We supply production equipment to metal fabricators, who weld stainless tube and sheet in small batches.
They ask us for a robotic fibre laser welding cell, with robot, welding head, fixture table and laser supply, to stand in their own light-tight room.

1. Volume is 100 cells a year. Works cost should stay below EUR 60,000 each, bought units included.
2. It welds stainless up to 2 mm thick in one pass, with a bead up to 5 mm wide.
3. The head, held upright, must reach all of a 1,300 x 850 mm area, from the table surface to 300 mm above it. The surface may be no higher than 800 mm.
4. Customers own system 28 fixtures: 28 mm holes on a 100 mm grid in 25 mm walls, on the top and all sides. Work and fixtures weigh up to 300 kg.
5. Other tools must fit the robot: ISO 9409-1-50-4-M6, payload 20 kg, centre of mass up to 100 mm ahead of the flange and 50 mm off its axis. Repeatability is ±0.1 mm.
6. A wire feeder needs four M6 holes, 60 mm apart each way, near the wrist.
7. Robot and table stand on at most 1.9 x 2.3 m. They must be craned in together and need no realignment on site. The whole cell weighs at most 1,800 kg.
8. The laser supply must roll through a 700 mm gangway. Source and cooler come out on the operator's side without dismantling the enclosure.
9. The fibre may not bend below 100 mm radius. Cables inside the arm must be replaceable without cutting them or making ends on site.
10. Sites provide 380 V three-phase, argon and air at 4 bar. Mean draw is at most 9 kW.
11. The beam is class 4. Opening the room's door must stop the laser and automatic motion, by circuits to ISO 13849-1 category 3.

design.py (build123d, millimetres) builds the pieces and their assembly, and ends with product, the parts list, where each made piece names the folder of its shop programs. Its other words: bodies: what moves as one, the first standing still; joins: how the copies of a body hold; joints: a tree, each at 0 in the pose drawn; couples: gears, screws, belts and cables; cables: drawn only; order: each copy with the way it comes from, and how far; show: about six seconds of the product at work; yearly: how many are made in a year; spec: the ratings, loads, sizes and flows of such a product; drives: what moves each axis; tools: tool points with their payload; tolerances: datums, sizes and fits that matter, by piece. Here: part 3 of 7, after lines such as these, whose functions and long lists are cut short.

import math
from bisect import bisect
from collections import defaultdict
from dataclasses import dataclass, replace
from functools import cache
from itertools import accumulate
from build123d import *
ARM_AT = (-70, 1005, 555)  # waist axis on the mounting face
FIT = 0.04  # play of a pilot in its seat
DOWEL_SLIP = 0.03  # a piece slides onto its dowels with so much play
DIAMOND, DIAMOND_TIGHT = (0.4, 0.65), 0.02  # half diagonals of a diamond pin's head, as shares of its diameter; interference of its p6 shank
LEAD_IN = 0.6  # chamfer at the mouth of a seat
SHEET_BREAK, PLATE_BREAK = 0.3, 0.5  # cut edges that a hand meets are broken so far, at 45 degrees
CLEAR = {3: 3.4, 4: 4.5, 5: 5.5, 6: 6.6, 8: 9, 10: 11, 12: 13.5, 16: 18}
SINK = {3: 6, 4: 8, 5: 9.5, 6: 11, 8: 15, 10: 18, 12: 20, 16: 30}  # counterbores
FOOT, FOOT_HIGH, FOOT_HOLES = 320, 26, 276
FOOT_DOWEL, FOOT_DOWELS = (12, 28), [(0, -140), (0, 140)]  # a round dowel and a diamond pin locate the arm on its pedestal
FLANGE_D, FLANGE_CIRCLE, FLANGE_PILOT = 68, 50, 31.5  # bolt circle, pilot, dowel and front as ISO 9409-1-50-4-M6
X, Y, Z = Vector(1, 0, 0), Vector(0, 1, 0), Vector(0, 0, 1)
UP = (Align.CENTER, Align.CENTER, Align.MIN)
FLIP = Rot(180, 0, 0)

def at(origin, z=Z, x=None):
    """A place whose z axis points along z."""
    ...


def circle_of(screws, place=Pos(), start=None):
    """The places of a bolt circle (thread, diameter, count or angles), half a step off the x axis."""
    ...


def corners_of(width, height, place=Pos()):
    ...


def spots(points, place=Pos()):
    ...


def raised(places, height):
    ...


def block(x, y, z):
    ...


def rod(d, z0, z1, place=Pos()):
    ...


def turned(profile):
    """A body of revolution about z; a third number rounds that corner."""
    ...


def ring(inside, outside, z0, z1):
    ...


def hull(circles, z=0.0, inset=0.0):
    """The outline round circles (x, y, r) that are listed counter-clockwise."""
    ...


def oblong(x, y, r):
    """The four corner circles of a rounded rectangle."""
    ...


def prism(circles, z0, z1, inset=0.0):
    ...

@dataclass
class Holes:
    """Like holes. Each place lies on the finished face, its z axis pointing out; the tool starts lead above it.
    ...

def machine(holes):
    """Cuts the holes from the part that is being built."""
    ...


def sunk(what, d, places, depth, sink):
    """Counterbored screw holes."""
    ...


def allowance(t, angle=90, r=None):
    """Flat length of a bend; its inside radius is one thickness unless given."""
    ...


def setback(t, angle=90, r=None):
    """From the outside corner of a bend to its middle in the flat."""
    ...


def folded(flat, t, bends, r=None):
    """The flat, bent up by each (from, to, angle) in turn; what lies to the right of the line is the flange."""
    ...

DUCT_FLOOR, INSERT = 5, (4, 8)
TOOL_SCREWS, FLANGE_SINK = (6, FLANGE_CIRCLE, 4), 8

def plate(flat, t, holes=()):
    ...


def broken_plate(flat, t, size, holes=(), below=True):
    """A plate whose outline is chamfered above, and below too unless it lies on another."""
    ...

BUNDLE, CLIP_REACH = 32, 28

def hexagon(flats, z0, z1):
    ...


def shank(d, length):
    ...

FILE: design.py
def make_set_screw(d, length):
    return turned([*shank(d, length), (0, 0)]) - hexagon(d / 2, -d / 2, 0)


def make_panel_screw():  # ISO 7380 M4x6
    return turned([*shank(4, 6), (3.8, 0), (3.8, 0.35), (3.4, 0.9), (1.55, 2.2), (0, 2.2)]) - hexagon(2.5, 0.9, 2.2)


def make_nut(d, flats, high):
    return hexagon(flats, 0, high) - rod(d, 0, high)


def make_flange_nut():  # DIN 6923 M20
    return (hexagon(30, 0, 20) + rod(42, 0, 3)) - rod(20, 0, 20)


NYLOC = {5: (8, 4.7, 6.2), 8: (13, 6.8, 9.2)}  # ISO 7040: flats, height of the hexagon, and in all
CLINCH = {4: (5.4, 7.9, 2)}  # hole, body, height


def make_nyloc_nut(d):
    flats, high, top = NYLOC[d]
    return make_nut(d, flats, high) + turned([(d / 2, high), (0.47 * flats, high), (0.4 * flats, top), (d / 2, top)])


def make_clinch_nut(d):
    hole, outside, high = CLINCH[d]
    return turned([(d / 2, -0.9), (hole / 2, -0.9), (hole / 2, 0), (outside / 2, 0), (outside / 2, high), (d / 2, high)])


EARTH_STUD = (5, 12, 1)  # thread, length, flange


def make_earth_stud():  # ISO 13918 PT
    d, length, flange = EARTH_STUD
    return turned([(0, 0), (3.25, 0), (3.25, flange), (d / 2, flange), (d / 2, length), (0, length)])


LUG_HOLE = 5.3  # hole in the ring
LUG_B = 9.5  # ring's outer diameter
LUG_T = 1  # ring thickness
LUG_F = 8.3  # from the stud's axis to the sleeve
LUG_H = 13.5  # sleeve length
LUG_BARREL = 5.6  # barrel's outer diameter; its bore is BARREL - 2 T
LUG_BARRELL = 6.2  # barrel length
LUG_SLEEVE = 6.7  # sleeve diameter before crimping


def make_lug_terminal():
    with BuildPart() as terminal:
        with BuildSketch():
            Circle(LUG_B / 2)
            with Locations((LUG_F / 2 - 0.1, 0)):
                Rectangle(LUG_F - 0.2, 0.85 * LUG_BARREL)  # the neck, which runs into the barrel
            Circle(LUG_HOLE / 2, mode=Mode.SUBTRACT)
        extrude(amount=LUG_T)
        with BuildSketch(Plane.YZ.offset(LUG_F - 0.8)):
            with Locations((0, LUG_BARREL / 2)):
                Circle(LUG_BARREL / 2)
                Circle(LUG_BARREL / 2 - LUG_T, mode=Mode.SUBTRACT)
        extrude(amount=LUG_BARRELL)
    return terminal.part


def make_lug_sleeve():
    with BuildPart() as sleeve:
        with BuildSketch(Plane.YZ.offset(LUG_F)):
            with Locations((0, LUG_BARREL / 2)):
                Circle(LUG_SLEEVE / 2)
                Circle(LUG_BARREL / 2 + 0.03, mode=Mode.SUBTRACT)
        extrude(amount=LUG_H)
        fillet(sleeve.edges().filter_by(GeomType.CIRCLE).group_by(Axis.X)[-1].sort_by(SortBy.RADIUS)[-1], 0.2)
    return sleeve.part


def make_washer(bore, outside, thick):
    return ring(bore, outside, 0, thick)


def make_insert():
    return ring(INSERT[0], INSERT[0] + 1, -INSERT[1], 0)


def make_standoff():  # M3
    return ring(3, 4.2, 0, STANDOFF)


def make_o_ring(bore, cord):
    return Solid.make_torus((bore + cord) / 2, cord / 2)


def make_stud(d, length):
    return turned([*shank(d, length), (0, 0)])


def make_dowel(d, length):
    return turned([(0, 0), (0.4 * d, 0), (d / 2, d / 10), (d / 2, length - d / 10), (0.4 * d, length), (0, length)])


def make_diamond_pin(d, length):
    """Its head is relieved along x, toward the round dowel, and bears on two lands."""
    waist, tip = (share * d for share in DIAMOND)
    with BuildSketch() as head:
        Circle(d / 2)
        Polygon((waist, 0), (0, tip), (-waist, 0), (0, -tip), align=None, mode=Mode.INTERSECT)
    with BuildPart() as part:
        add(make_dowel(d + DIAMOND_TIGHT, length))
        with BuildSketch(Plane.XY.offset(length / 2)):
            Circle(d)
            add(head.sketch, mode=Mode.SUBTRACT)
        extrude(amount=length / 2, mode=Mode.SUBTRACT)
    return part.part.solid()


# ================================================================ welding head
# z up from the flange's face; the bracket reaches along -x
BRACKET_T, BRACKET_REACH, BRACKET_Y, BRACKET_HIGH, GUSSET = 9.53, 138, (-92, 4), 88, (58, 46)
GUSSET_Y = -38
# the head's own origin: on the outgoing beam, in the top face of the mirror block
BLOCK_X, BLOCK_Y, BLOCK_HIGH, BLOCK_NOTCH = (-86, 28), (-78, 28), 66, (-29, -20)

BEAM = Pos(-BRACKET_REACH - BRACKET_T - BLOCK_X[1], -30, -22)
INLET, BEAM_Z, BEAM_WAY = (-57, -50), -30, 26
COLLIMATOR, COLLIMATOR_HIGH, COLLIMATOR_SCREWS = 58, 85, 46
LENS, LENS_SEAT = (30, 5), 6.5
FOCAL_LENGTHS, LENS_PLANE = {"Collimating lens": 100, "Focus lens": 160}, 2  # they count from so far outside the mirror block
FOCUS, FOCUS_HIGH, FOCUS_SCREWS, FOCUS_GRIP = 52, 48, 42, 43.5  # the counterbores end under the drawer's slot
DRAWER, DRAWER_Z, DRAWER_HEAD, WINDOW_GLASS = (35, 12, 18), -32, (44, 26, 22), (25, 2)
WINDOW_CLEAR = 18
KNIFE, KNIFE_HIGH = 48, 40
HOLDER, NOZZLE_SLANT, NOZZLE_LONG = (34, 26, 28), 22, 66  # it aims at the focal point
FIBRE_END = FOCAL_LENGTHS["Collimating lens"] + LENS_PLANE - COLLIMATOR_HIGH  # inside its socket
FOCAL_POINT = -BLOCK_HIGH - LENS_PLANE - FOCAL_LENGTHS["Focus lens"]
BLOCK_SCREWS = [(y, z) for y in (-30, 20) for z in (-10, -56)]
HEAD_DOWEL, HEAD_DOWELS = (4, 14), [(-42, -56), (8, -56)]  # a round dowel and a diamond pin between bracket and mirror block, below the gusset and its welds
BLOCK_DOWEL, BLOCK_DOWELS = (3, 8), [(-21, 0), (21, 0)]  # under the collimator and over the focus block
DOWEL_POSITION = 0.02  # the zone in which each hole for the dowels of these two blocks lies
BOSS_SHANK, BOSS_PRESS, BOSS_HIGH = 20, 0.04, 5  # centres the bracket in the flange's pilot
BOSS = [(0, 0.5 - BRACKET_T), (BOSS_SHANK / 2 - 0.5, 0.5 - BRACKET_T), ((BOSS_SHANK + BOSS_PRESS) / 2, 2 - BRACKET_T), ((BOSS_SHANK + BOSS_PRESS) / 2, 0), ((FLANGE_PILOT - FIT) / 2, 0),
        ((FLANGE_PILOT - FIT) / 2, BOSS_HIGH - LEAD_IN), (FLANGE_PILOT / 2 - LEAD_IN, BOSS_HIGH), (0, BOSS_HIGH)]
BRACKET_HOLES = [Holes("flange screws", "drill", CLEAR[6], BRACKET_T, circle_of(TOOL_SCREWS, Pos(0, 0, BRACKET_T))), Holes("dowel", "ream", 6, BRACKET_T, [Pos(FLANGE_CIRCLE / 2, 0, BRACKET_T)]),
                 Holes("centring boss", "ream", BOSS_SHANK, BRACKET_T, [Pos(0, 0, BRACKET_T)])]
UPRIGHT_HOLES = [Holes(what, kind, d, BRACKET_T, [Pos(y + BEAM.position.Y, z + BEAM.position.Z, BRACKET_T) for y, z in places])
                 for what, kind, d, places in (("head screws", "drill", CLEAR[5], BLOCK_SCREWS), ("head dowels", "ream", HEAD_DOWEL[0] + DOWEL_SLIP, HEAD_DOWELS))]


def bracket_arm_flat():
    with BuildSketch() as flat:
        add(Face(hull([(0, 0, FLANGE_D / 2 + 2), (-BRACKET_REACH - 20, BRACKET_Y[1] - 6, 4), (-BRACKET_REACH - 20, BRACKET_Y[0] + 4, 4)])))
        split(bisect_by=Plane.YZ.offset(-BRACKET_REACH))
    return flat.sketch


def rectangle_flat(x, y, r=0):
    with BuildSketch() as flat:
        with Locations((sum(x) / 2, sum(y) / 2)):
            RectangleRounded(x[1] - x[0], y[1] - y[0], r) if r else Rectangle(x[1] - x[0], y[1] - y[0])
    return flat.sketch


def bracket_upright_flat():
    return rectangle_flat(BRACKET_Y, (-BRACKET_HIGH, 0), 3)


def gusset_flat():
    with BuildSketch() as flat:
        Polygon((0, 0), (0, -GUSSET[1]), (5, -GUSSET[1]), (GUSSET[0], -4), (GUSSET[0], 0), align=None)
    return flat.sketch


def make_bracket_arm():
    return plate(bracket_arm_flat(), BRACKET_T, BRACKET_HOLES)


def make_bracket_upright():
    return plate(bracket_upright_flat(), BRACKET_T, UPRIGHT_HOLES)


def make_bracket_gusset():
    return plate(gusset_flat(), BRACKET_T)


def make_centring_boss():
    with BuildPart() as boss:
        add(turned(BOSS))
    return boss.part


SCANNERS = [at((INLET[0], BLOCK_NOTCH[1], BEAM_Z), Y, Z), Pos(0, INLET[1], 0)]
MIRROR_TURNS = (-45, 45)  # the beam, 16 across at most, comes down, leaves the first along +x and the second along +y
FOLD_MIRROR = at((0, BLOCK_Y[1], BEAM_Z), Y, X)
EARS, EAR_PIN = [(-22, 0), (22, 0)], (22, 10)  # the pin clocks a scanner or the fold mirror on its pilot
BLOCK_OUTLINE = [(BLOCK_X[0], BLOCK_Y[0], 2), (BLOCK_X[1], BLOCK_Y[0], 2), (BLOCK_X[1], BLOCK_Y[1], 2), (BLOCK_NOTCH[0], BLOCK_Y[1], 2), (*BLOCK_NOTCH, 10), (BLOCK_X[0], BLOCK_NOTCH[1], 2)]
UNDER_BLOCK = Pos(0, 0, -BLOCK_HIGH)
# A plug shuts the cross passage on an O-ring, 0.5 under the face; its black end takes up what leaks through the second mirror
PASSAGE, PLUG_HEAD, PLUG_SHANK, PLUG_RING = at((BLOCK_X[1], INLET[1], BEAM_Z), X), (32, 3), (24, 10), (24, 1.5)
PLUG_SEAT, PLUG_GLAND = PASSAGE * Pos(0, 0, -PLUG_HEAD[1] - 0.5), (28, 0.8 * PLUG_RING[1])
BLOCK_HOLES = [
    Holes("beam inlet", "spot", 22, 44, [Pos(*INLET)]),
    Holes("scanner seats", "spot", BEAM_WAY, 44, SCANNERS),
    Holes("plug's seat", "spot", PLUG_HEAD[0] + 1, PLUG_HEAD[1] + 0.5, [PASSAGE]),
    Holes("gland of the plug's ring", "spot", *PLUG_GLAND, [PLUG_SEAT]),
    Holes("cross passage", "spot", 20, BLOCK_X[1] - INLET[0], [PASSAGE]),
    Holes("plug's thread", "tap through", PLUG_SHANK[0], 22, [PLUG_SEAT]),
    Holes("fold mirror seat", "spot", BEAM_WAY, BLOCK_Y[1] - INLET[1], [FOLD_MIRROR]),
    Holes("camera thread", "tap", 24, 9, [Pos()]),
    Holes("camera's view", "spot", 18, 24, [Pos()]),
    Holes("beam outlet", "spot", 24, 30, [UNDER_BLOCK * FLIP]),
    Holes("scanner and mirror screws", "tap", 4, 8, [p for place in (*SCANNERS, FOLD_MIRROR) for p in spots(EARS, place)]),
    Holes("clocking pins", "ream", 3, 5, [place * Pos(*EAR_PIN) for place in (*SCANNERS, FOLD_MIRROR)]),
    Holes("block dowels", "ream", BLOCK_DOWEL[0], BLOCK_DOWEL[1] / 2, [p for face in (Pos(*INLET), UNDER_BLOCK * FLIP) for p in spots(BLOCK_DOWELS, face)]),
    Holes("head dowels", "ream", HEAD_DOWEL[0], HEAD_DOWEL[1] / 2, [at((BLOCK_X[1], y, z), X) for y, z in HEAD_DOWELS]),
    Holes("collimator screws", "tap", 4, 9, corners_of(COLLIMATOR_SCREWS, COLLIMATOR_SCREWS, Pos(*INLET))),
    Holes("focus block screws", "tap", 4, 9, corners_of(FOCUS_SCREWS, FOCUS_SCREWS, UNDER_BLOCK * FLIP)),
    Holes("bracket screws", "tap", 5, 8, [at((BLOCK_X[1], y, z), X) for y, z in BLOCK_SCREWS])]


def rounded_flat(corners):
    """A polygon (x, y, radius) with its corners rounded."""
    with BuildSketch() as flat:
        Polygon(*[corner[:2] for corner in corners], align=None)
        for x, y, radius in corners:
            if radius:
                fillet(flat.vertices().sort_by_distance((x, y, 0))[0], radius)
    return flat.sketch


def milled_block(flat, z0, z1, holes, pockets=()):
    with BuildPart() as part:
        extrude(Pos(0, 0, z0) * flat, amount=z1 - z0, dir=(0, 0, 1))
        if pockets:
            add(pockets, mode=Mode.SUBTRACT)
        machine(holes)
    return part.part


def square_flat(side):
    return rectangle_flat((-side / 2, side / 2), (-side / 2, side / 2), 3)


def make_mirror_block():
    return milled_block(rounded_flat(BLOCK_OUTLINE), -BLOCK_HIGH, 0, BLOCK_HOLES)


PLUG_NECK = (21.8, 2.5)  # the thread's relief
PASSAGE_PLUG = [(0, -PLUG_SHANK[1]), (PLUG_SHANK[0] / 2 - 1, -PLUG_SHANK[1]), (PLUG_SHANK[0] / 2, 1 - PLUG_SHANK[1]), (PLUG_SHANK[0] / 2, 0), (PLUG_HEAD[0] / 2, 0),
                (PLUG_HEAD[0] / 2, PLUG_HEAD[1] - 0.5), (PLUG_HEAD[0] / 2 - 0.5, PLUG_HEAD[1]), (0, PLUG_HEAD[1])]
PASSAGE_PLUG_HOLES = [Holes("for a pin spanner", "pin", 3, 3, circle_of((3, 16, 2), Pos(0, 0, PLUG_HEAD[1])))]


def make_passage_plug():
    with BuildPart() as plug:
        add(turned(PASSAGE_PLUG))
        add(ring(PLUG_NECK[0], PLUG_HEAD[0], -PLUG_NECK[1], 0), mode=Mode.SUBTRACT)
        machine(PASSAGE_PLUG_HOLES)
    return plug.part


COLLIMATOR_TOP, SCREW_GRIP = Pos(0, 0, COLLIMATOR_HIGH), 29  # under the heads of the screws that join the blocks
WATER = [at((-16.5, side * COLLIMATOR / 2, 20), side * Y) for side in (-1, 1)]
SOCKET_EARS = circle_of((3, 44, 4), start=0)
COLLIMATOR_HOLES = [
    Holes("beam way", "drill", 24, COLLIMATOR_HIGH, [COLLIMATOR_TOP]),
    Holes("lens seat", "seat", LENS[0] + 0.1, LENS_SEAT, [FLIP]),
    Holes("counterbores", "spot", SINK[4], COLLIMATOR_HIGH - SCREW_GRIP, corners_of(COLLIMATOR_SCREWS, COLLIMATOR_SCREWS, COLLIMATOR_TOP)),
    Holes("block screws", "drill", CLEAR[4], SCREW_GRIP, corners_of(COLLIMATOR_SCREWS, COLLIMATOR_SCREWS, FLIP)),
    Holes("socket screws", "tap", 3, 7, [COLLIMATOR_TOP * p for p in SOCKET_EARS]),
    Holes("dowel holes", "ream", BLOCK_DOWEL[0] + DOWEL_SLIP, BLOCK_DOWEL[1] / 2 + 1, spots(BLOCK_DOWELS, FLIP)),
    Holes("water ports", "tap", 5, 6, WATER),
    Holes("water way", "drill", 4, COLLIMATOR / 2, WATER)]


def make_collimator_block():
    return milled_block(square_flat(COLLIMATOR), 0, COLLIMATOR_HIGH, COLLIMATOR_HOLES)


FOCUS_FOOT = Pos(0, 0, -FOCUS_HIGH) * FLIP
DRAWER_MOUTH = at((-FOCUS / 2, 0, DRAWER_Z), -X, Y)
DRAWER_SCREWS = [(-10, 10), (10, 10)]
DRAWER_SLOT = oblong((-DRAWER[0] / 2, DRAWER[0] / 2), (-DRAWER[1] / 2, DRAWER[1] / 2), 4.9)
LAMP, LAMP_STUD = at((9, -FOCUS / 2, -42), -Y, X), 7
KNIFE_SCREWS = [(0, -19), (0, 19)]
FOCUS_WATER = [at((15, side * FOCUS / 2, -14), side * Y) for side in (-1, 1)]  # between lens and window
FOCUS_HOLES = [
    Holes("beam way", "spot", 22, -DRAWER_Z, [Pos()]),
    Holes("beam way under the window", "spot", WINDOW_CLEAR, FOCUS_HIGH + DRAWER_Z, [FOCUS_FOOT]),
    Holes("dowel holes", "ream", BLOCK_DOWEL[0] + DOWEL_SLIP, BLOCK_DOWEL[1] / 2 + 1, spots(BLOCK_DOWELS)),
    Holes("water ports", "tap", 5, 6, FOCUS_WATER),
    Holes("water way", "drill", 4, FOCUS / 2, FOCUS_WATER),
    Holes("lens seat", "seat", LENS[0] + 0.1, LENS_SEAT, [Pos()]),
    Holes("counterbores", "spot", SINK[4], FOCUS_HIGH - FOCUS_GRIP, corners_of(FOCUS_SCREWS, FOCUS_SCREWS, FOCUS_FOOT)),
    Holes("block screws", "drill", CLEAR[4], FOCUS_HIGH / 2, [p for face in (Pos(), FOCUS_FOOT) for p in corners_of(FOCUS_SCREWS, FOCUS_SCREWS, face)]),
    Holes("air knife screws", "tap", 4, 8, spots(KNIFE_SCREWS, FOCUS_FOOT)),
    Holes("drawer screws", "tap", 3, 9.5, spots(DRAWER_SCREWS, DRAWER_MOUTH)),
    Holes("lamp stud", "tap", 6, LAMP_STUD + 1.5, [LAMP])]


def make_focus_block():
    lead_in = Solid.make_loft([hull(DRAWER_SLOT, -LEAD_IN), hull(DRAWER_SLOT, 0, -LEAD_IN)], ruled=True)
    return milled_block(square_flat(FOCUS), -FOCUS_HIGH, 0, FOCUS_HOLES, [DRAWER_MOUTH * prism(DRAWER_SLOT, -DRAWER_TONGUE, 0), DRAWER_MOUTH * lead_in])


DRAWER_GLASS = at((0, 0, -FOCUS / 2), -Y)
DRAWER_TONGUE, DRAWER_PLAY = FOCUS / 2 + DRAWER[2], 0.05  # the thumb screws draw it onto the end of its slot
# Three seals shut the room under the lens, each squeezed by a fifth: a ring under the glass, which a threaded retainer presses down on the bench;
# a sprung face seal under the tongue, round the beam's way; and a gasket under the drawer's head
WINDOW_RING, DRAWER_SEAL, DRAWER_GASKET = (20, 1.5), 1.85, 1.5  # the seal's and the gasket's free heights
SEAL_GROOVE, SEAL_ROOM, GASKET_ROOM = (21.8, 2.4), 0.8 * DRAWER_SEAL, 0.8 * DRAWER_GASKET  # mean diameter and width of both grooves
RING_ROOM, RETAINER, RETAINER_PITCH = 0.8 * WINDOW_RING[1], (27, 3.1), 1
WINDOW_SEAT = WINDOW_GLASS[1] + RING_ROOM + RETAINER[1] + 0.8
DRAWER_TOP, THUMB_SCREW = DRAWER_GLASS * Pos(0, 0, DRAWER[1] / 2), (3, 30)
RETAINER_THREAD = Holes("retainer's thread", "spot", RETAINER[0], RETAINER[1] + 1.3, [DRAWER_TOP])
DRAWER_HOLES = [Holes("drawer screws", "drill", CLEAR[3], DRAWER_HEAD[2], spots(DRAWER_SCREWS, Pos(0, 0, DRAWER_HEAD[2]))),
                Holes("beam way", "drill", WINDOW_CLEAR, DRAWER[1], [DRAWER_TOP]),
                Holes("core of the retainer's thread", "spot", RETAINER[0] - RETAINER_PITCH, WINDOW_SEAT - 1, [DRAWER_TOP]),
                Holes("window seat", "spot", WINDOW_GLASS[0] + 0.5, WINDOW_SEAT, [DRAWER_TOP])]
DRAWER_GROOVES = {"groove under the glass": (DRAWER_TOP * Pos(0, 0, -WINDOW_SEAT), RING_ROOM), "groove of the face seal": (DRAWER_TOP * Pos(0, 0, -DRAWER[1]) * FLIP, SEAL_ROOM)}


def drawer_head_flat():
    return rectangle_flat((-DRAWER_HEAD[0] / 2, DRAWER_HEAD[0] / 2), (-10, DRAWER_HEAD[1] - 10), 3)


def make_window_drawer():
    """The mouth of its slot is z = 0."""
    head, (mean, wide) = drawer_head_flat(), SEAL_GROOVE
    with BuildPart() as drawer:
        extrude(Pos(0, 0, GASKET_ROOM) * head, amount=DRAWER_HEAD[2] - GASKET_ROOM)
        add(prism(DRAWER_SLOT, -DRAWER_TONGUE, GASKET_ROOM, DRAWER_PLAY))
        machine([*DRAWER_HOLES, RETAINER_THREAD])
        add([place * ring(mean - wide, mean + wide, -deep, 0) for place, deep in DRAWER_GROOVES.values()], mode=Mode.SUBTRACT)
    return drawer.part


def drawer_gasket_flat():
    head = drawer_head_flat()
    with BuildSketch() as flat:
        add(head)
        add(Face(hull(DRAWER_SLOT, 0, -0.1)), mode=Mode.SUBTRACT)
        with Locations(*DRAWER_SCREWS):
            Circle(CLEAR[3] / 2, mode=Mode.SUBTRACT)
    return flat.sketch


def make_drawer_gasket():
    return plate(drawer_gasket_flat(), DRAWER_GASKET)


def make_drawer_seal():
    """A jacket whose two lips open toward the beam; the spring between them is left out"""
    inner, outer, high = (SEAL_GROOVE[0] - SEAL_GROOVE[1]) / 2 + 0.2, sum(SEAL_GROOVE) / 2, DRAWER_SEAL
    return turned([(inner, 0), (outer, 0), (outer, SEAL_ROOM - 0.15), (inner + 0.4, high), (inner, high), (inner, high - 0.3), (outer - 0.6, SEAL_ROOM - 0.4), (outer - 0.6, 0.3), (inner, 0.3)])


def make_window_retainer():
    """Its nose stands on the glass, over the ring."""
    (d, long), inner, lip = RETAINER, WINDOW_RING[0] / 2, WINDOW_GLASS[0] / 2
    top = RING_ROOM + long
    return turned([(inner, 0), (lip, 0), (lip, RING_ROOM), (d / 2, RING_ROOM), (d / 2, top), (inner, top)]) - block((-d, d), (-0.6, 0.6), (top - 0.8, top))


def make_thumb_screw():  # DIN 653
    return turned([*shank(*THUMB_SCREW), (6, 0), (6, 2.5, 0.4), (0, 2.5)])


KNIFE_FOOT = Pos(0, 0, -KNIFE_HIGH) * FLIP
AIR = at((-KNIFE / 2, 0, -22), -X)
# The focus block roofs a plenum, a flat slit and a channel: a sheet of air, wider than the beam's way, crosses it and leaves at the far side
JET_WIDE, PLENUM, PLENUM_DEEP, SLIT, SLIT_END, CHANNEL_DEEP = 24, (-20, -14), 6, 0.5, -12, 12
JET_POCKETS = {"plenum": (oblong(PLENUM, (-JET_WIDE / 2, JET_WIDE / 2), 2.5), PLENUM_DEEP), "slit": (oblong((PLENUM[0], SLIT_END + 6), (-JET_WIDE / 2, JET_WIDE / 2), 2.5), SLIT),
               "channel": (oblong((SLIT_END, KNIFE / 2 + 4), (-JET_WIDE / 2, JET_WIDE / 2), 3.5), CHANNEL_DEEP)}
HOLDER_AT = at((0, -KNIFE / 2, -24), -Y, X)
HOLDER_SCREWS = [(-12, 0), (12, 0)]
KNIFE_HOLES = [
    Holes("beam way", "drill", 20, KNIFE_HIGH, [Pos()]),
    Holes("counterbores", "spot", SINK[4], KNIFE_HIGH - SCREW_GRIP, spots(KNIFE_SCREWS, KNIFE_FOOT)),
    Holes("block screws", "drill", CLEAR[4], SCREW_GRIP, spots(KNIFE_SCREWS)),
    Holes("air port", "tap", 5, 6, [AIR]),
    Holes("riser to the plenum", "pin", 4, 23, [Pos(sum(PLENUM) / 2, 0)]),
    Holes("holder screws", "tap", 4, 8, spots(HOLDER_SCREWS, HOLDER_AT))]


def make_air_knife():
    return milled_block(square_flat(KNIFE), -KNIFE_HIGH, 0, KNIFE_HOLES, [prism(outline, -deep, 0) for outline, deep in JET_POCKETS.values()])


# the holder's z points away from the air knife, its y up
NOZZLE_AXIS = Pos(0, 0, HOLDER[1] / 2) * Rot(90 + NOZZLE_SLANT, 0, 0)
NOZZLE_THREAD = (8, 10)
NOZZLE_AT, GAS_AT = NOZZLE_AXIS * Pos(0, 0, 11), at((-HOLDER[0] / 2, 8, 16), -X)
HOLDER_HOLES = [*sunk("holder screws", 4, spots(HOLDER_SCREWS, Pos(0, 0, HOLDER[1])), HOLDER[1], 7),
                Holes("nozzle seat", "spot", 13, 0, [NOZZLE_AT], lead=7),
                Holes("nozzle thread", "tap", NOZZLE_THREAD[0], NOZZLE_THREAD[1] + 2, [NOZZLE_AT]), Holes("nozzle way", "spot", 4, 21, [NOZZLE_AT]),
                Holes("gas port", "tap", 5, 6, [GAS_AT]), Holes("gas way", "drill", 3, HOLDER[0] / 2, [GAS_AT])]


def holder_flat():
    return rectangle_flat((-HOLDER[0] / 2, HOLDER[0] / 2), (-HOLDER[2] / 2, HOLDER[2] / 2), 3)


def make_nozzle_holder():
    return milled_block(holder_flat(), 0, HOLDER[1], HOLDER_HOLES)


NOZZLE = [(2, -NOZZLE_THREAD[1]), (3.3, -NOZZLE_THREAD[1]), (4, 0.7 - NOZZLE_THREAD[1]), (4, -2), (3.1, -2), (3.1, 0), (6, 0), (6, 22), (5, 24), (5, NOZZLE_LONG - 14), (3, NOZZLE_LONG), (2, NOZZLE_LONG)]


def make_gas_nozzle():
    with BuildPart() as nozzle:
        add(turned(NOZZLE))
    return nozzle.part


def ear_flange():
    return prism(oblong((-27, 27), (-18, 18), 5), 0, 4).cut(*[rod(CLEAR[4], 0, 4, place) for place in spots(EARS)]) + rod(2.98, -4, 0, Pos(*EAR_PIN))


SCANNER_LONG, SCANNER_GLASS = 82, (25, 20, 2)


def make_scanner():
    with BuildPart() as scanner:
        add(ear_flange())
        add(turned([(0, 60), (4.05, 60), (4.05, -6), (BEAM_WAY / 2 - 0.03, -6), (BEAM_WAY / 2 - 0.03, 0), (18, 0), (18, SCANNER_LONG, 2), (0, SCANNER_LONG)]))
        add(rod(8.1, -6, 60), mode=Mode.SUBTRACT)
    return scanner.part


def make_scanner_mirror():
    """Its face lies on the axis and looks along +y."""
    wide, long, thick = SCANNER_GLASS
    with BuildPart() as mirror_:
        add([rod(8, BEAM_Z + long / 2, 60), block((-wide / 2, wide / 2), (-thick, 0), (BEAM_Z - long / 2, BEAM_Z + long / 2 + 1))])
    return mirror_.part


def make_fold_mirror():
    """An elliptical glass on a slanted stub, its face through the beam's axis. It turns the beam down and lets the camera's light through."""
    face = Pos(0, 0, -BLOCK_Y[1]) * Rot(45, 0, 0)
    view = rod(18, -20, 20, at((0, 0, -BLOCK_Y[1]), Y)).split(Plane(face).offset(2))
    with BuildPart() as mount:
        add([ear_flange(), rod(BEAM_WAY - 0.06, -BLOCK_Y[1] - BEAM_WAY, 0).split(Plane(face))])
        add(view, mode=Mode.SUBTRACT)
    return mount.part


def make_lens(focal_length):
    """Plano-convex, of fused silica (index 1.45)."""
    r, clear, curve = LENS[0] / 2, 11.5, 0.45 * focal_length
    sag = curve - math.sqrt(curve ** 2 - clear ** 2)
    with BuildPart() as lens:
        with BuildSketch(Plane.XZ):
            with BuildLine():
                Polyline((clear, 0), (r, 0), (r, LENS[1]), (0, LENS[1]), (0, -sag))
                RadiusArc((0, -sag), (clear, 0), -curve)
            make_face()
        revolve(axis=Axis.Z)
    return lens.part


def make_window_glass():
    return rod(WINDOW_GLASS[0], 0, WINDOW_GLASS[1])


PLUG_WATER = [at((0, side * 14, 78), side * Y) for side in (-1, 1)]


def make_fibre_socket():
    with BuildPart() as socket:
        add(turned([(10, 0), (26, 0), (26, 5), (18, 5), (18, 16), (18.5, 16), (18.5, 62, 2), (14, 62), (14, 100, 2), (0, 100), (0, FIBRE_END), (10, FIBRE_END)]))  # with the fibre's plug in it
        add(block((-8, 8), (-14, 14), (70, 86)))
        add([rod(CLEAR[3], 0, 5, place) for place in SOCKET_EARS], mode=Mode.SUBTRACT)
        add([rod(d, -deep, 0, port) for port in PLUG_WATER for d, deep in ((5, 5), (4, 14))], mode=Mode.SUBTRACT)  # the plug's water jacket
    return socket.part


BARREL, CAMERA = 145, (44, 32, 36)


def make_camera_lens():
    return turned([(9, -8), (12, -8), (12, 0), (17, 0), (17, 86), (16, 88), (16, 104), (18, 104), (18, BARREL - 8), (16, BARREL - 6), (16, BARREL), (12.7, BARREL), (12.7, BARREL + 4), (9, BARREL + 4)])


def make_camera():
    with BuildPart() as camera:
        add(prism(oblong((-CAMERA[0] / 2, CAMERA[0] / 2), (-CAMERA[1] / 2, CAMERA[1] / 2), 2), 0, CAMERA[2]))
        add([rod(9, CAMERA[2], CAMERA[2] + 22, Pos(x, 0)) for x in (-10, 10)])  # plugs
        add(rod(25.4, 0, 8), mode=Mode.SUBTRACT)  # C mount
    return camera.part


LAMP_ARM = at((0, 0, 16), (0.42, 0.38, 0.82))


def make_spot_lamp():
    with BuildPart() as lamp:
        add([rod(6, -LAMP_STUD, 0), rod(14, 0, 10), Pos(0, 0, 16) * Solid.make_sphere(10)])
        add(LAMP_ARM * turned([(0, 0), (6, 0), (6, 14), (10, 16), (10, 84), (14, 86), (14, 104, 3), (10, 106), (10, 118, 3), (0, 118)]))
    return lamp.part


DIMMER, DIMMER_AT = (15, 52), at((-124, -82, 9), (-0.36, 0.3, -0.88))  # hangs from the lamp's second lead, beside the head


def make_lamp_dimmer():
    r, long = DIMMER[0] / 2, DIMMER[1]
    return turned([(0, 0), (3, 0), (r, 8, 6), (r, long - 18), (r - 1, long - 17), (r - 1, long, 1), (0, long)])


FITTING_LONG = 20


def make_push_in_fitting():
    return turned([(1, -4), (2.5, -4), (2.5, 0), (6, 0), (6, FITTING_LONG - 4), (4.5, FITTING_LONG - 4), (4.5, FITTING_LONG - 2), (6, FITTING_LONG - 2), (6, FITTING_LONG), (3.05, FITTING_LONG), (3.05, 4), (1, 4)])


# ================================================================ floor plate, pedestal and table
FLOOR_AT, FLOOR, FLOOR_CORNER, FLOOR_T, FLOOR_TOP = (-20, 410), (1680, 2000), 40, 19.05, 130
FEET = [(x, y + 100 * (x > 0 == y)) for y in (-910, 0, 910) for x in (-700, 0, 700)]  # one makes way for a table screw
# The cell is lifted by a spreader frame with upright legs. The rear eyes stand edge on, clear of the controller
EYES, FOOT_BOSS = [Pos(x, y) * Rot(0, 0, turn) for y, turn in ((965, 90), (-940, 0)) for x in (780, -780)], 24
PEDESTAL, PEDESTAL_SHEET, PEDESTAL_FOOT, PEDESTAL_HEAD, PEDESTAL_HEAD_T = 360, 9.53, (600, 460), 380, 24  # the head is faced once it is welded on
THICK_PLATE = 25.4  # stock for that head
TABLE_PLATE = 31.75  # stock for the table's top and skirts: 6.75 stand outside, for the 3 that the weldment may be out
PEDESTAL_AT = (ARM_AT[0], ARM_AT[1] + 30)
PEDESTAL_HIGH = ARM_AT[2] - FLOOR_TOP - FLOOR_T - PEDESTAL_HEAD_T
PEDESTAL_SCREWS = [(x, y) for x in (-265, 0, 265) for y in (-205, 205)]
TABLE, TABLE_HIGH, TABLE_TOP, TABLE_T, SKIRT_T, PAD_T = (1500, 1000), 200, 710, 25, 25, 19.05
GRID, GRID_HOLE, GRID_MOUTH = 100, 28, 1.5  # system 28, with its walls of 25
RIB_T, RIB_HIGH, RIBS_X = 12.7, 100, (-450, -150, 150, 450)
LEG, LEG_WALL, LEG_INSET, LEG_PAD, LEG_PLUG, LEG_THREAD = 76, 4, 80, 130, 22, 20
LEG_LOW, LEG_FOOT = FLOOR_TOP + 30, (70, 10)
LEGS = corners_of(TABLE[0] - 2 * LEG_INSET, TABLE[1] - 2 * LEG_INSET)
TABLE_LOW = TABLE_TOP - TABLE_HIGH
ON_FLOOR_PLATE = Pos(PEDESTAL_AT[0] - FLOOR_AT[0], PEDESTAL_AT[1] - FLOOR_AT[1], FLOOR_T)
EARTH_AT = (757, 770)  # in front of the controller
FLOOR_SEAM = 200  # two plates, butt welded: one is wider than the cutting table
FLOOR_HOLES = [Holes("feet", "tap through", 16, FLOOR_T, spots(FEET, Pos(0, 0, FLOOR_T))), Holes("lifting eyes", "tap through", 20, FLOOR_T, raised(EYES, FLOOR_T)),
               Holes("pedestal screws", "tap through", 16, FLOOR_T, spots(PEDESTAL_SCREWS, ON_FLOOR_PLATE)),
               Holes("earth screw", "tap", 5, 10, [Pos(EARTH_AT[0] - FLOOR_AT[0], EARTH_AT[1] - FLOOR_AT[1], FLOOR_T)]),
               Holes("table screws", "drill", CLEAR[10], FLOOR_T, [Pos(-FLOOR_AT[0], -FLOOR_AT[1], FLOOR_T) * leg for leg in LEGS])]  # the cell is lifted with its table


def centred_flat(size, r=0):
    return rectangle_flat((-size[0] / 2, size[0] / 2), (-size[1] / 2, size[1] / 2), r)


def floor_flat(side):
    """side: -1 for the front plate, 1 for the rear."""
    x, y = FLOOR[0] / 2, side * FLOOR[1] / 2
    return rounded_flat([(-x, FLOOR_SEAM, 0), (x, FLOOR_SEAM, 0), (x, y, FLOOR_CORNER), (-x, y, FLOOR_CORNER)][::side])


def floor_holes(side):
    groups = [replace(group, places=[p for p in group.places if (p.position.Y - FLOOR_SEAM) * side > 0]) for group in FLOOR_HOLES]
    return [group for group in groups if group.places]


def floor_plate(side):
    """Its edges are broken above and below, except along the weld."""
    flat = floor_flat(side)
    with BuildPart() as part:
        extrude(flat, amount=FLOOR_T, dir=(0, 0, 1))
        chamfer([edge for edge in part.edges().filter_by(Plane.XY) if abs(edge.center().Y - FLOOR_SEAM) > 1], PLATE_BREAK)
        machine(floor_holes(side))
    return part.part


def make_front_floor_plate():
    return floor_plate(-1)


def make_rear_floor_plate():
    return floor_plate(1)


def make_levelling_foot():
    with BuildPart() as foot:
        add(turned([(0, 0), (50, 0), (50, 6, 2), (22, 20, 8), (14, FOOT_BOSS), (8, FOOT_BOSS), (8, FLOOR_TOP - 2), (7, FLOOR_TOP - 1), (0, FLOOR_TOP - 1)]))
    return foot.part


def make_eye_bolt():  # DIN 580 M20
    with BuildPart() as eye:
        add(turned([(0, -30), (8.5, -30), (10, -28.5), (10, 0), (20, 0), (20, 6.3), (4.5, 14), (0, 14)]))
        add(Pos(0, 0, 35) * Rot(90, 0, 0) * Solid.make_torus(28, 8))
    return eye.part


PEDESTAL_CORNER = 10  # of its foot and its head
PEDESTAL_FOOT_HOLES = [Holes("floor screws", "drill", CLEAR[16], FLOOR_T, spots(PEDESTAL_SCREWS, Pos(0, 0, FLOOR_T)))]
PEDESTAL_HEAD_HOLES = [Holes("arm screws", "tap through", 16, PEDESTAL_HEAD_T, corners_of(FOOT_HOLES, FOOT_HOLES, Pos(0, ARM_AT[1] - PEDESTAL_AT[1], PEDESTAL_HEAD_T))),
                       Holes("dowels", "ream", FOOT_DOWEL[0], FOOT_DOWEL[1] / 2, spots(FOOT_DOWELS, Pos(0, ARM_AT[1] - PEDESTAL_AT[1], PEDESTAL_HEAD_T) * Rot(0, 0, -90))),
                       Holes("vents", "drill", 8, PEDESTAL_HEAD_T, corners_of(120, 120, Pos(0, ARM_AT[1] - PEDESTAL_AT[1], PEDESTAL_HEAD_T)), mouth=7)]  # sunk screws in them hold it on the mill


def pedestal_foot_flat():
    return centred_flat(PEDESTAL_FOOT, PEDESTAL_CORNER)


def pedestal_head_flat():
    return rectangle_flat((-PEDESTAL_HEAD / 2, PEDESTAL_HEAD / 2), (-PEDESTAL_HEAD / 2 - 10, PEDESTAL_HEAD / 2), PEDESTAL_CORNER)


def pedestal_wall_flat():
    return rectangle_flat((-PEDESTAL / 2, PEDESTAL / 2 - PEDESTAL_SHEET), (0, PEDESTAL_HIGH))


def make_pedestal_foot():
    return broken_plate(pedestal_foot_flat(), FLOOR_T, PLATE_BREAK, PEDESTAL_FOOT_HOLES, below=False)


def make_pedestal_head():
    return broken_plate(pedestal_head_flat(), PEDESTAL_HEAD_T, PLATE_BREAK, PEDESTAL_HEAD_HOLES)


def make_pedestal_wall():
    return plate(pedestal_wall_flat(), PEDESTAL_SHEET)


def grid_line(length, shift=0):
    """Hole centres along a length; shifted rows have one less."""
    return [GRID / 2 + shift + k * GRID - length / 2 for k in range(length // GRID - bool(shift))]


TOP_HOLES = [Holes("fixture grid", "drill", GRID_HOLE, TABLE_T, [Pos(x, y, TABLE_T) for x in grid_line(TABLE[0]) for y in grid_line(TABLE[1])], mouth=GRID_MOUTH)]


def skirt_holes(length):
    """y counts up from the table's lower edge."""
    return [Holes("fixture grid", "drill", GRID_HOLE, SKIRT_T, [Pos(x, row * GRID / 2, SKIRT_T) for row in (1, 2, 3) for x in grid_line(length, GRID / 2 * (row == 2))], mouth=GRID_MOUTH)]


def top_flat():
    return centred_flat(TABLE)


def long_skirt_flat():
    return rectangle_flat((-TABLE[0] / 2, TABLE[0] / 2), (0, TABLE_HIGH - TABLE_T))


def short_skirt_flat():
    return rectangle_flat((SKIRT_T - TABLE[1] / 2, TABLE[1] / 2 - SKIRT_T), (0, TABLE_HIGH - TABLE_T))


def rib_flat():
    """Scooped at its ends, to keep the skirts' holes free."""
    half = TABLE[1] / 2 - SKIRT_T
    return rounded_flat([(-half, 0, 0), (-half, -30, 0), (70 - half, -RIB_HIGH, 20), (half - 70, -RIB_HIGH, 20), (half, -30, 0), (half, 0, 0)])


def leg_pad_flat():
    return rectangle_flat((SKIRT_T - LEG_INSET, LEG_PAD / 2), (SKIRT_T - LEG_INSET, LEG_PAD / 2))


LEG_PAD_HOLES = [Holes("leg stud", "tap through", LEG_THREAD, PAD_T, [Pos(0, 0, PAD_T)])]


def make_table_top():
    return plate(top_flat(), TABLE_T, TOP_HOLES)


def make_long_skirt():
    return plate(long_skirt_flat(), SKIRT_T, skirt_holes(TABLE[0]))


def make_short_skirt():
    return plate(short_skirt_flat(), SKIRT_T, skirt_holes(TABLE[1]))


def make_table_rib():
    return plate(rib_flat(), RIB_T)


def make_leg_pad():
    return plate(leg_pad_flat(), PAD_T, LEG_PAD_HOLES)


PLUG_RIM = 6
LEG_TUBE = TABLE_LOW - LEG_LOW - 2 * PLUG_RIM
PLUG = [(LEG_THREAD / 2, 0), (LEG / 2 - 1, 0), (LEG / 2, 1), (LEG / 2, PLUG_RIM), (LEG / 2 - LEG_WALL - 0.2, PLUG_RIM), (LEG / 2 - LEG_WALL - 0.2, LEG_PLUG - 1), (LEG / 2 - LEG_WALL - 1.2, LEG_PLUG), (LEG_THREAD / 2, LEG_PLUG)]
FOOT_STEM = (16, 70)
FOOT_PROFILE = [(0, 0), (LEG_FOOT[0] / 2, 0), (LEG_FOOT[0] / 2, LEG_FOOT[1] - 3), (LEG_FOOT[0] / 2 - 3, LEG_FOOT[1]), (LEG_THREAD / 2, LEG_FOOT[1]), (LEG_THREAD / 2, FOOT_STEM[1] - 1.6), (LEG_THREAD / 2 - 1.6, FOOT_STEM[1]), (0, FOOT_STEM[1])]


LEG_FOOT_HOLES = [Holes("floor screw", "tap", 10, 20, [FLIP]), Holes("for a pin spanner, to level the table", "drill", 6, LEG_FOOT[1], circle_of((6, 52, 2), Pos(0, 0, LEG_FOOT[1])))]


def make_leg_tube():
    with BuildPart() as tube:
        Cylinder(LEG / 2, LEG_TUBE, align=UP)
        Hole(LEG / 2 - LEG_WALL)
    return tube.part


def make_leg_plug():
    with BuildPart() as plug:
        add(turned(PLUG))
    return plug.part


def make_leg_foot():
    with BuildPart() as foot:
        add(turned(FOOT_PROFILE))
        machine(LEG_FOOT_HOLES)
    return foot.part


# ---------------------------------------------------------------- on the table
STOP_AT, STOP, STOP_T = (-600, -350), (75, 50, 75), 25  # stop angle: long, wide, high
STOP_OUTLINE = [(-25, 0, 0), (STOP[0] - 25, 0, 0), (STOP[0] - 25, STOP[2], 2), (STOP[0] - 25 - STOP_T, STOP[2], 2), (STOP[0] - 25 - STOP_T, STOP_T, 10), (-25, STOP_T, 2)]
STOP_HOLES = [Holes("bolt holes", "spot", GRID_HOLE, STOP_T, [at((0, STOP_T, 0), Y), at((STOP[0] - 25, GRID / 2, 0), X)]),
              Holes("bolt's seat", "spot", 40, 0, [at((0, STOP_T, 0), Y)], lead=3)]
BAR_AT, BAR, BAR_T, BAR_SLOT = (-300, 150), (225, 50), 19.05, 150
BOLT_HEAD = (38, 16)
WORK_SHEET_AT, WORK_SHEET, WORK_SHEET_CORNER, WORK_SHEET_T = (-10, 90), (470, 430), 3, 1.9
SAMPLE_AT, SAMPLE_TUBE, SAMPLE_SPAN, SAMPLE_HIGH = (-12, 80), 51, 110, (50, 105, 152)


def make_stop_angle():
    return milled_block(rounded_flat(STOP_OUTLINE), -STOP[1] / 2, STOP[1] / 2, STOP_HOLES)


def bar_flat():
    with BuildSketch() as flat:
        with Locations((35 - BAR[0] / 2, 0)):
            RectangleRounded(*BAR, 4)
        with Locations((-BAR_SLOT / 2, 0)):
            SlotCenterToCenter(BAR_SLOT, GRID_HOLE + 1, mode=Mode.SUBTRACT)
    return flat.sketch


def make_stop_bar():
    return plate(bar_flat(), BAR_T)


def make_clamping_bolt():
    return turned([(0, -74), (9, -74), (10, -73), (10, -42), (13, -42), (13.98, -41), (13.98, 0), (BOLT_HEAD[0] / 2, 0), (BOLT_HEAD[0] / 2, BOLT_HEAD[1] - 2), (BOLT_HEAD[0] / 2 - 2, BOLT_HEAD[1]), (0, BOLT_HEAD[1])]) - hexagon(8, 6, BOLT_HEAD[1])


def work_sheet_flat():
    return centred_flat(WORK_SHEET, WORK_SHEET_CORNER)


def make_work_sheet():
    return broken_plate(work_sheet_flat(), WORK_SHEET_T, SHEET_BREAK)


def make_sample():
    fork, knee, top = SAMPLE_HIGH

    def branch(d):
        path = Wire.make_polygon([(0, 0, 0), (0, 0, fork), (SAMPLE_SPAN / 2, 0, knee), (SAMPLE_SPAN / 2, 0, top)], close=False)
        return Solid.sweep(Face(Wire.make_circle(d / 2)), path, transition=Transition.RIGHT)

    half = (branch(SAMPLE_TUBE) - branch(SAMPLE_TUBE - 3)) & block((0, 200), (-50, 50), (-1, 200))
    with BuildPart() as sample:
        add([half, half.mirror(Plane.YZ)])
    return sample.part


# ---------------------------------------------------------------- the arm's controller, a bought box
CONTROLLER_AT, CONTROLLER = (522, 880), (550, 440, 280)
CONTROLLER_PORTS = [(-120, 150), (120, 150), (200, 150), (-80, 150), (160, 150), (80, 150)]  # signal, power, the cabinet, mains, stop circuit, teach pendant
VENT_WEDGE, VENT_FIELD, VENT_HOLE, VENT_STEP = (-185, -55, 28, 98), (36, 260, 28, 118), 8, (12, 10)  # perforated fields in its front: left, right, bottom, top


def make_controller():
    wide, deep, high = CONTROLLER
    vents = [rod(VENT_HOLE, -20, 1, at((x, 0, z), -Y)) for (x0, x1, z0, z1), slant in ((VENT_WEDGE, 1), (VENT_FIELD, 0)) for row, z in enumerate(range(z0, z1 + 1, VENT_STEP[1]))
             for x in range(x1 - row % 2 * VENT_STEP[0] // 2, x0 + slant * (x1 - x0) * (z - z0) // (z1 - z0) - 1, -VENT_STEP[0])]
    with BuildPart() as box:
        add(prism(oblong((-wide / 2, wide / 2), (0, deep), 6), 10, high))
        add([rod(40, 0, 10, place) for place in corners_of(wide - 80, deep - 80, Pos(0, deep / 2))])
        add(vents + [block((-160, 250), (-1, 6), (125, 200))], mode=Mode.SUBTRACT)
    return box.part


def make_controller_panel():
    with BuildPart() as panel:
        add(block((-160, 250), (0, 6), (125, 200)))
        add([rod(30, 0, 34, at((x, 0, z), -Y)) for x, z in CONTROLLER_PORTS])
        add(block((-50, 50), (-14, 0), (140, 185)))  # breaker
    return panel.part


# ================================================================ laser cabinet: x right, y back from the door
CASTOR_D = 75  # wheel diameter
CASTOR_W = 25  # tread width
CASTOR_H = 100  # total height, floor to plate top
CASTOR_PL = 77  # plate length
CASTOR_PW = 67  # plate width
CASTOR_PT = 2.5  # plate thickness
CASTOR_HX = 61.5  # bolt holes apart, along the plate's length
CASTOR_HY = 51.5  # bolt holes apart, along its width
CASTOR_HOLE = 8.2  # bolt hole
CASTOR_OFF = 30  # axle behind the swivel axis
CASTOR_HUB = 32  # hub length, between the fork's legs
CASTOR_AXLE = 8  # axle bolt
CASTOR_T = 2.5  # fork sheet thickness
CASTOR_RACE = 50  # diameter of the swivel bearing
CASTOR_RH = 9  # height of the swivel bearing
CABINET = Pos(-1345, 368, 0)
WIDE, DEEP, SHEET, CABINET_FLOOR_T = 524, 850, 1.52, 4.76
FASCIA, CABINET_HIGH, CONSOLE_SLANT = (982, 1055), 1105, 20
POST, DOOR_DEEP, DOOR_GAP, DOOR_BUFFER = 18, 20, 4, (10, 6)
SILL = CASTOR_H + CABINET_FLOOR_T
CONSOLE_DEEP = (CABINET_HIGH - FASCIA[1]) / math.tan(math.radians(CONSOLE_SLANT))
CONSOLE_LONG = CONSOLE_DEEP / math.cos(math.radians(CONSOLE_SLANT))
INNER = WIDE - 2 * SHEET

BEND, HALF_BEND = setback(SHEET), allowance(SHEET) / 2
SHELVES, SHELF_Y, SHELF_LIP = (625, 850), (DOOR_DEEP + DOOR_BUFFER[1], 790), 25
CASTORS = corners_of(430, 740, Pos(0, DEEP / 2))
# The door turns behind the left post on two cranked arms, so that it opens clear of the 488 between the posts: source and chiller slide out to the front
PIVOT, HINGES_Z, HINGE_T, HINGE_WIDE, HINGE_EYE, HINGE_LUG, DOOR_SWING = (8 - WIDE / 2, 8), (220, 900), 4.76, 7, 12, (15, 26), 105
DOOR_X, DOOR_Z = WIDE / 2 - POST - DOOR_GAP, (SILL + 1.6, FASCIA[0] - 2)
LOCK_AT = (200, 578)
PANEL_Y, PANEL_Z = (14, DEEP - 4), (CASTOR_H + 2, 992)
PANEL_SCREWS = [(y, z) for y in (40, DEEP - 30) for z in (135, 580, 965)]
REAR_PANELS = {"Rear panel": ((CASTOR_H, 824), (150, 470, 790)), "Gland panel": ((826, CABINET_HIGH), (860, 1070))}  # from and to, heights of the screws
REAR_INSET = 11
VENT_Y, VENT_Z, VENT_SLOT = (445, 505, 565, 645, 705, 765), range(205, 505, 12), (52, 5)
CHILLER, CHILLER_Y = (440, 640, 470), 95
RUNNER, RUNNER_Y = (25, 16), (40, CHILLER_Y + CHILLER[1])  # the chiller slides on two flat bars, 3 over the castors' screws and 9 under the shelf's lip
CHILLER_Z, CHILLER_STOP = SILL + RUNNER[1], 424  # the same bar, on edge, stops it and shuts the gap under it against the duct's warm air
SOURCE, SOURCE_Y = (445, 600, 175), 80
CHILLER_FEET = (300, 520)
CHILLER_SCREWS = corners_of(*CHILLER_FEET, Pos(0, CHILLER_Y + CHILLER[1] / 2))
RACK_FRONT, RACK_SCREWS = (482.6, 3), (465.1, 101.6)  # 19 inch, 4 units
RAIL_X, RAIL_T = (225, 256), 4.76  # 450 between them, as IEC 60297; the ears lie on their front
BOARD, BOARD_AT, BOARD_T, STANDOFF = (120, 80), (-120, 220), 1.6, 10
BOARD_HOLES = corners_of(BOARD[0] - 10, BOARD[1] - 10) + spots([(0, -22), (0, 22)])
# The electrics are built and wired on a plate, which slides in from behind over a window in the upper shelf
MOUNT_X, MOUNT_FRONT, MOUNT_SCREWS, SHELF_WINDOW = 215, 100, [(-200, 14), (200, 14)], ((-192, 192), (130, 730))  # screws: across, and down its rear lip
AIR_DUCT = (430, 113, 490)  # from the chiller's condenser to the rear grille: wide, deep, its top
# bought boxes on that plate: place, size
GEAR_BOXES = {"Power supply": ((120, 230), (100, 160, 40)), "Contactor": ((120, 460), (56, 80, 90)), "Scanner driver": ((-120, 440), (110, 130, 45)), "Gas valve": ((-120, 660), (50, 54, 70)),
              "Earth bar": ((120, 640), (80, 14, 20)), "Second contactor": ((20, 460), (56, 80, 90)), "Breakers": ((20, 590), (54, 80, 75)), "Safety relay": ((-120, 570), (45, 80, 100))}
BOX_EAR = (14, 3)
BUTTONS, BUTTON_ROW, BUTTON_HOLE = {"Key switch": -190, "Start button": -140, "Laser button": -90, "Gas button": -40, "Stop button": 15}, 72, 22.4
SCREEN_X, SCREEN, SCREEN_HOLE, SCREEN_SCREWS = 148, (196, 124), (164, 100), (180, 108)
MONITOR_AT, MONITOR, MONITOR_TURN, MONITOR_TILT = (140, 440), (230, 150, 16), 62, 22
MONITOR_NECK = (14, 6)  # takes its supply lead through the cover
TOP_COVER_Y, TOP_COVER_LIP, TOP_COVER_SCREWS = 185, 28, ((260, 780), 16)  # its front edge; screws: along each lip, and under the top
HOOD_WINDOW = (430, 600)  # under that cover
FANS, FAN, FAN_SCREWS = [(-120, 1020), (120, 1020)], (120, 25), 105
GLANDS = {"gas": (-190, 890, 20), "air": (-150, 890, 20), "stop": (-45, 890, 20), "mains": (118, 890, 25), "controller": (210, 890, 20), "bundle": (150, 720, 50)}  # place and thread
GLAND_SIZES = {20: (24, 26, 8), 25: (30, 30, 17), 50: (58, 44, BUNDLE)}  # flats, height, what it grips
INTERLOCK, INTERLOCK_LONG = (-80, 890, 20), 48  # socket for the room's door switches and warning lamp: place and thread, length with its plug
STATION = (-115, 890, 20)  # socket for the station outside the room's door, with reset, start and stop; keyed otherwise
MAIN_SWITCH, SWITCH_BODY = (20, 895), (50, 55)
CASTOR_HOLES = [p for place in CASTORS for p in corners_of(CASTOR_HX, CASTOR_HY, place)]
COVER_NUTS = [(y, CABINET_HIGH + SHEET - TOP_COVER_SCREWS[1]) for y in TOP_COVER_SCREWS[0]]


def cabinet_floor_flat():
    with BuildSketch() as flat:
        Rectangle(WIDE, DEEP, align=(Align.CENTER, Align.MIN))
        with Locations(*CHILLER_SCREWS):
            Circle(CLEAR[6] / 2, mode=Mode.SUBTRACT)
        with Locations(*CASTOR_HOLES):
            Circle(CLEAR[8] / 2, mode=Mode.SUBTRACT)
    return flat.sketch


def make_cabinet_floor():
    return plate(cabinet_floor_flat(), CABINET_FLOOR_T)


RUNNER_HOLES = [Holes("chiller screws", "drill", CLEAR[6], RUNNER[1], [Pos(0, place.position.Y, RUNNER[1]) for place in CHILLER_SCREWS[1:3]])]


def make_chiller_runner():
    return plate(rectangle_flat((-RUNNER[0] / 2, RUNNER[0] / 2), RUNNER_Y), RUNNER[1], RUNNER_HOLES)


def make_chiller_stop():
    return plate(centred_flat((CHILLER_STOP, RUNNER[1])), RUNNER[0])


def side_frame_flat(hand):
    """hand: 1 for the left frame, -1 for the right."""
    edge, relief, top = 2 * BEND - POST, BEND + HALF_BEND + 1, FASCIA[0] - 2
    outline = [(edge, SILL), (DEEP - edge, SILL), (DEEP - edge, CABINET_HIGH - 4), (DEEP - relief, CABINET_HIGH - 4), (DEEP - relief, CABINET_HIGH - SHEET),
               (TOP_COVER_Y - 1, CABINET_HIGH - SHEET), (TOP_COVER_Y - 1, CABINET_HIGH), (CONSOLE_DEEP, CABINET_HIGH), (0, FASCIA[1]), (0, FASCIA[0]), (relief, FASCIA[0]), (relief, top), (edge, top)]
    with BuildSketch() as flat:
        Polygon(*[(hand * y, z) for y, z in outline[::hand]], align=None)
        for z0, z1 in ((165, SHELVES[0] - 55), (SHELVES[0] + 20, SHELVES[1] - 45)):
            with Locations((hand * DEEP / 2, (z0 + z1) / 2)):
                RectangleRounded(DEEP - 110, z1 - z0, 15, mode=Mode.SUBTRACT)
        with Locations(*[(hand * y, z) for y, z in PANEL_SCREWS + COVER_NUTS], *[(hand * (DEEP - 2 * BEND + REAR_INSET), z) for _, heights in REAR_PANELS.values() for z in heights]):
            Circle(CLINCH[4][0] / 2, mode=Mode.SUBTRACT)
    return flat.sketch


def side_frame_bends(hand):
    front, rear = hand * BEND, hand * (DEEP - BEND)
    return [(*[(front, FASCIA[0] - 2), (front, SILL)][::hand], 90), (*[(rear, SILL), (rear, CABINET_HIGH - 4)][::hand], 90)]


def sheet_piece(flat, t, bends):
    with BuildPart() as part:
        add(folded(flat, t, bends))
    return part.part


def make_left_frame():
    return sheet_piece(side_frame_flat(1), SHEET, side_frame_bends(1))


def make_right_frame():
    return sheet_piece(side_frame_flat(-1), SHEET, side_frame_bends(-1))


# the hood's flat runs from its rear edge over the top, the console and the fascia to the door's lintel
HOOD_ANGLES, LINTEL = (CONSOLE_SLANT, 90 - CONSOLE_SLANT, 90), 24
HOOD_FACES = (DEEP - CONSOLE_DEEP, CONSOLE_LONG, FASCIA[1] - FASCIA[0], LINTEL)
HOOD_STARTS = [0, *accumulate(face - 2 * setback(SHEET, angle) for face, angle in zip(HOOD_FACES, HOOD_ANGLES))]
HOOD_BENDS = [((INNER / 2, y), (-INNER / 2, y), angle) for start, angle in zip(HOOD_STARTS[1:], HOOD_ANGLES) for y in [start + setback(SHEET, angle)]][::-1]
CONSOLE = Pos(0, 0, FASCIA[1]) * Rot(CONSOLE_SLANT, 0, 0) * Pos(0, BUTTON_ROW)
MONITOR_SCREWS = [(-25, 0), (25, 0)]


def hood_flat():
    row = HOOD_STARTS[1] + CONSOLE_LONG - BUTTON_ROW
    with BuildSketch() as flat:
        Rectangle(INNER, HOOD_STARTS[3] + LINTEL, align=(Align.CENTER, Align.MIN))
        with Locations(*[(x, row) for x in BUTTONS.values()]):
            Circle(BUTTON_HOLE / 2, mode=Mode.SUBTRACT)
        with Locations((SCREEN_X, row)):
            RectangleRounded(*SCREEN_HOLE, 2, mode=Mode.SUBTRACT)
        with Locations(*corners_of(*SCREEN_SCREWS, Pos(SCREEN_X, row))):
            Circle(CLEAR[4] / 2, mode=Mode.SUBTRACT)
        with Locations((0, (DEEP - TOP_COVER_Y) / 2)):
            RectangleRounded(*HOOD_WINDOW, 15, mode=Mode.SUBTRACT)
    return flat.sketch


def make_hood():
    return sheet_piece(hood_flat(), SHEET, HOOD_BENDS)


def tray(x, y, lip, sides=(0, 1, 2, 3)):
    """The outline and the bends of a tray of these outside sizes; sides: which of -y, +x, +y, -x have a lip."""
    corners, outline, bends = [Vector(x[0], y[0]), Vector(x[1], y[0]), Vector(x[1], y[1]), Vector(x[0], y[1])], [], []
    notch = BEND + HALF_BEND + 0.8
    for k, (a, b) in enumerate(zip(corners, corners[1:] + corners[:1])):
        along = (b - a).normalized()
        out, before, after = Vector(along.Y, -along.X), notch * ((k - 1) % 4 in sides), notch * ((k + 1) % 4 in sides)
        a, b, reach = a + along * before, b - along * after, lip - 2 * BEND if k in sides else 0
        outline += [a - out * notch] * (k in sides and before > 0) + [a + out * reach, b + out * reach]
        bends += [(tuple(a - out * BEND)[:2], tuple(b - out * BEND)[:2], 90)] * (k in sides)
    return [tuple(p)[:2] for k, p in enumerate(outline) if (p - outline[k - 1]).length > 0.01], bends


# a shelf's flat is seen from below: its y runs forward
SHELF_OUTLINE, SHELF_BENDS = tray((-INNER / 2, INNER / 2), (-SHELF_Y[1], -SHELF_Y[0]), SHELF_LIP)


MOUNT_OUTLINE, MOUNT_BENDS = tray((-MOUNT_X, MOUNT_X), (-SHELF_Y[1] - SHEET, -MOUNT_FRONT), SHELF_LIP, sides=(0,))


def shelf_flat(holes, outline=SHELF_OUTLINE, window=None):
    with BuildSketch() as flat:
        Polygon(*outline, align=None)
        if window:
            add(rectangle_flat(window[0], (-window[1][1], -window[1][0]), 10), mode=Mode.SUBTRACT)
        for places, d in holes:
            with Locations(*[(p.position.X, -p.position.Y) for p in places]):
                Circle(d / 2, mode=Mode.SUBTRACT)
    return flat.sketch


def box_screws(name):
    place, size = GEAR_BOXES[name]
    return spots([(side * (size[0] + BOX_EAR[0]) / 2, 0) for side in (-1, 1)], Pos(*place))


def source_shelf_flat():
    return shelf_flat([])


def lip_holes(over):
    """For the plate's screws, in the flat of a rear lip that lies so far over the shelf's."""
    return [Pos(x, SHELF_Y[1] + down + 2 * over - SHEET - 2 * BEND) for x, down in MOUNT_SCREWS]


def gear_shelf_flat():
    return shelf_flat([(lip_holes(0), CLINCH[4][0])], window=SHELF_WINDOW)


def mounting_plate_flat():
    return shelf_flat([([p for name in GEAR_BOXES for p in box_screws(name)], CLINCH[4][0]), ([Pos(*BOARD_AT) * p for p in BOARD_HOLES], 4.2), (lip_holes(SHEET), PANEL_HOLE)], MOUNT_OUTLINE)


def make_mounting_plate():
    return sheet_piece(mounting_plate_flat(), SHEET, MOUNT_BENDS)


TOP_COVER_OUTLINE, TOP_COVER_BENDS = tray((-WIDE / 2 - SHEET, WIDE / 2 + SHEET), (-DEEP, -TOP_COVER_Y), TOP_COVER_LIP, sides=(1, 3))


def top_cover_flat():
    along, down = TOP_COVER_SCREWS
    lips = [Pos(side * (WIDE / 2 + SHEET + down - 2 * BEND), y) for side in (-1, 1) for y in along]
    return shelf_flat([(lips, PANEL_HOLE), (spots(MONITOR_SCREWS, Pos(*MONITOR_AT)), CLEAR[4]), ([Pos(*MONITOR_AT)], MONITOR_NECK[0] + 1)], TOP_COVER_OUTLINE)


def make_top_cover():
    flat = top_cover_flat()
    with BuildPart() as cover:
        add(folded(flat, SHEET, TOP_COVER_BENDS))
        ends = cover.faces().sort_by(Axis.Z)[0].edges().filter_by(Axis.X)
        lips = cover.edges().filter_by(Axis.Y).group_by(Axis.Z)[-1].sort_by(Axis.X)
        chamfer([*ends, lips[0], lips[-1]], SHEET_BREAK)
    return cover.part


AIR_DUCT_BENDS = [(*[(side * (AIR_DUCT[0] / 2 - BEND), y) for y in (0, AIR_DUCT[1])][::side], 90) for side in (1, -1)]


def air_duct_flat():
    half = AIR_DUCT[0] / 2 + AIR_DUCT[2] - SILL - 1.5 - 2 * BEND
    return rectangle_flat((-half, half), (0, AIR_DUCT[1]))


def make_air_duct():
    return sheet_piece(air_duct_flat(), SHEET, AIR_DUCT_BENDS)


def make_source_shelf():
    return sheet_piece(source_shelf_flat(), SHEET, SHELF_BENDS)


def make_gear_shelf():
    return sheet_piece(gear_shelf_flat(), SHEET, SHELF_BENDS)


RAIL_HOLES = [Holes("rack screws", "tap through", 6, RAIL_T, [Pos(RACK_SCREWS[0] / 2, (SOURCE[2] + side * RACK_SCREWS[1]) / 2, RAIL_T) for side in (-1, 1)])]


def rack_rail_flat():
    """Stands between the shelves; y counts up from the lower."""
    return rectangle_flat(RAIL_X, (0, SHELVES[1] - SHELVES[0] - SHEET))


def make_rack_rail():
    return plate(rack_rail_flat(), RAIL_T, RAIL_HOLES)


# the door's flat is seen from inside: its x runs to the left
DOOR_OUTLINE, DOOR_BENDS = tray((-DOOR_X, DOOR_X), DOOR_Z, DOOR_DEEP)
PIVOT_HOLE, LOCK_BARREL = 6.3, (19, 16)  # the barrel's flats keep it from turning with the key
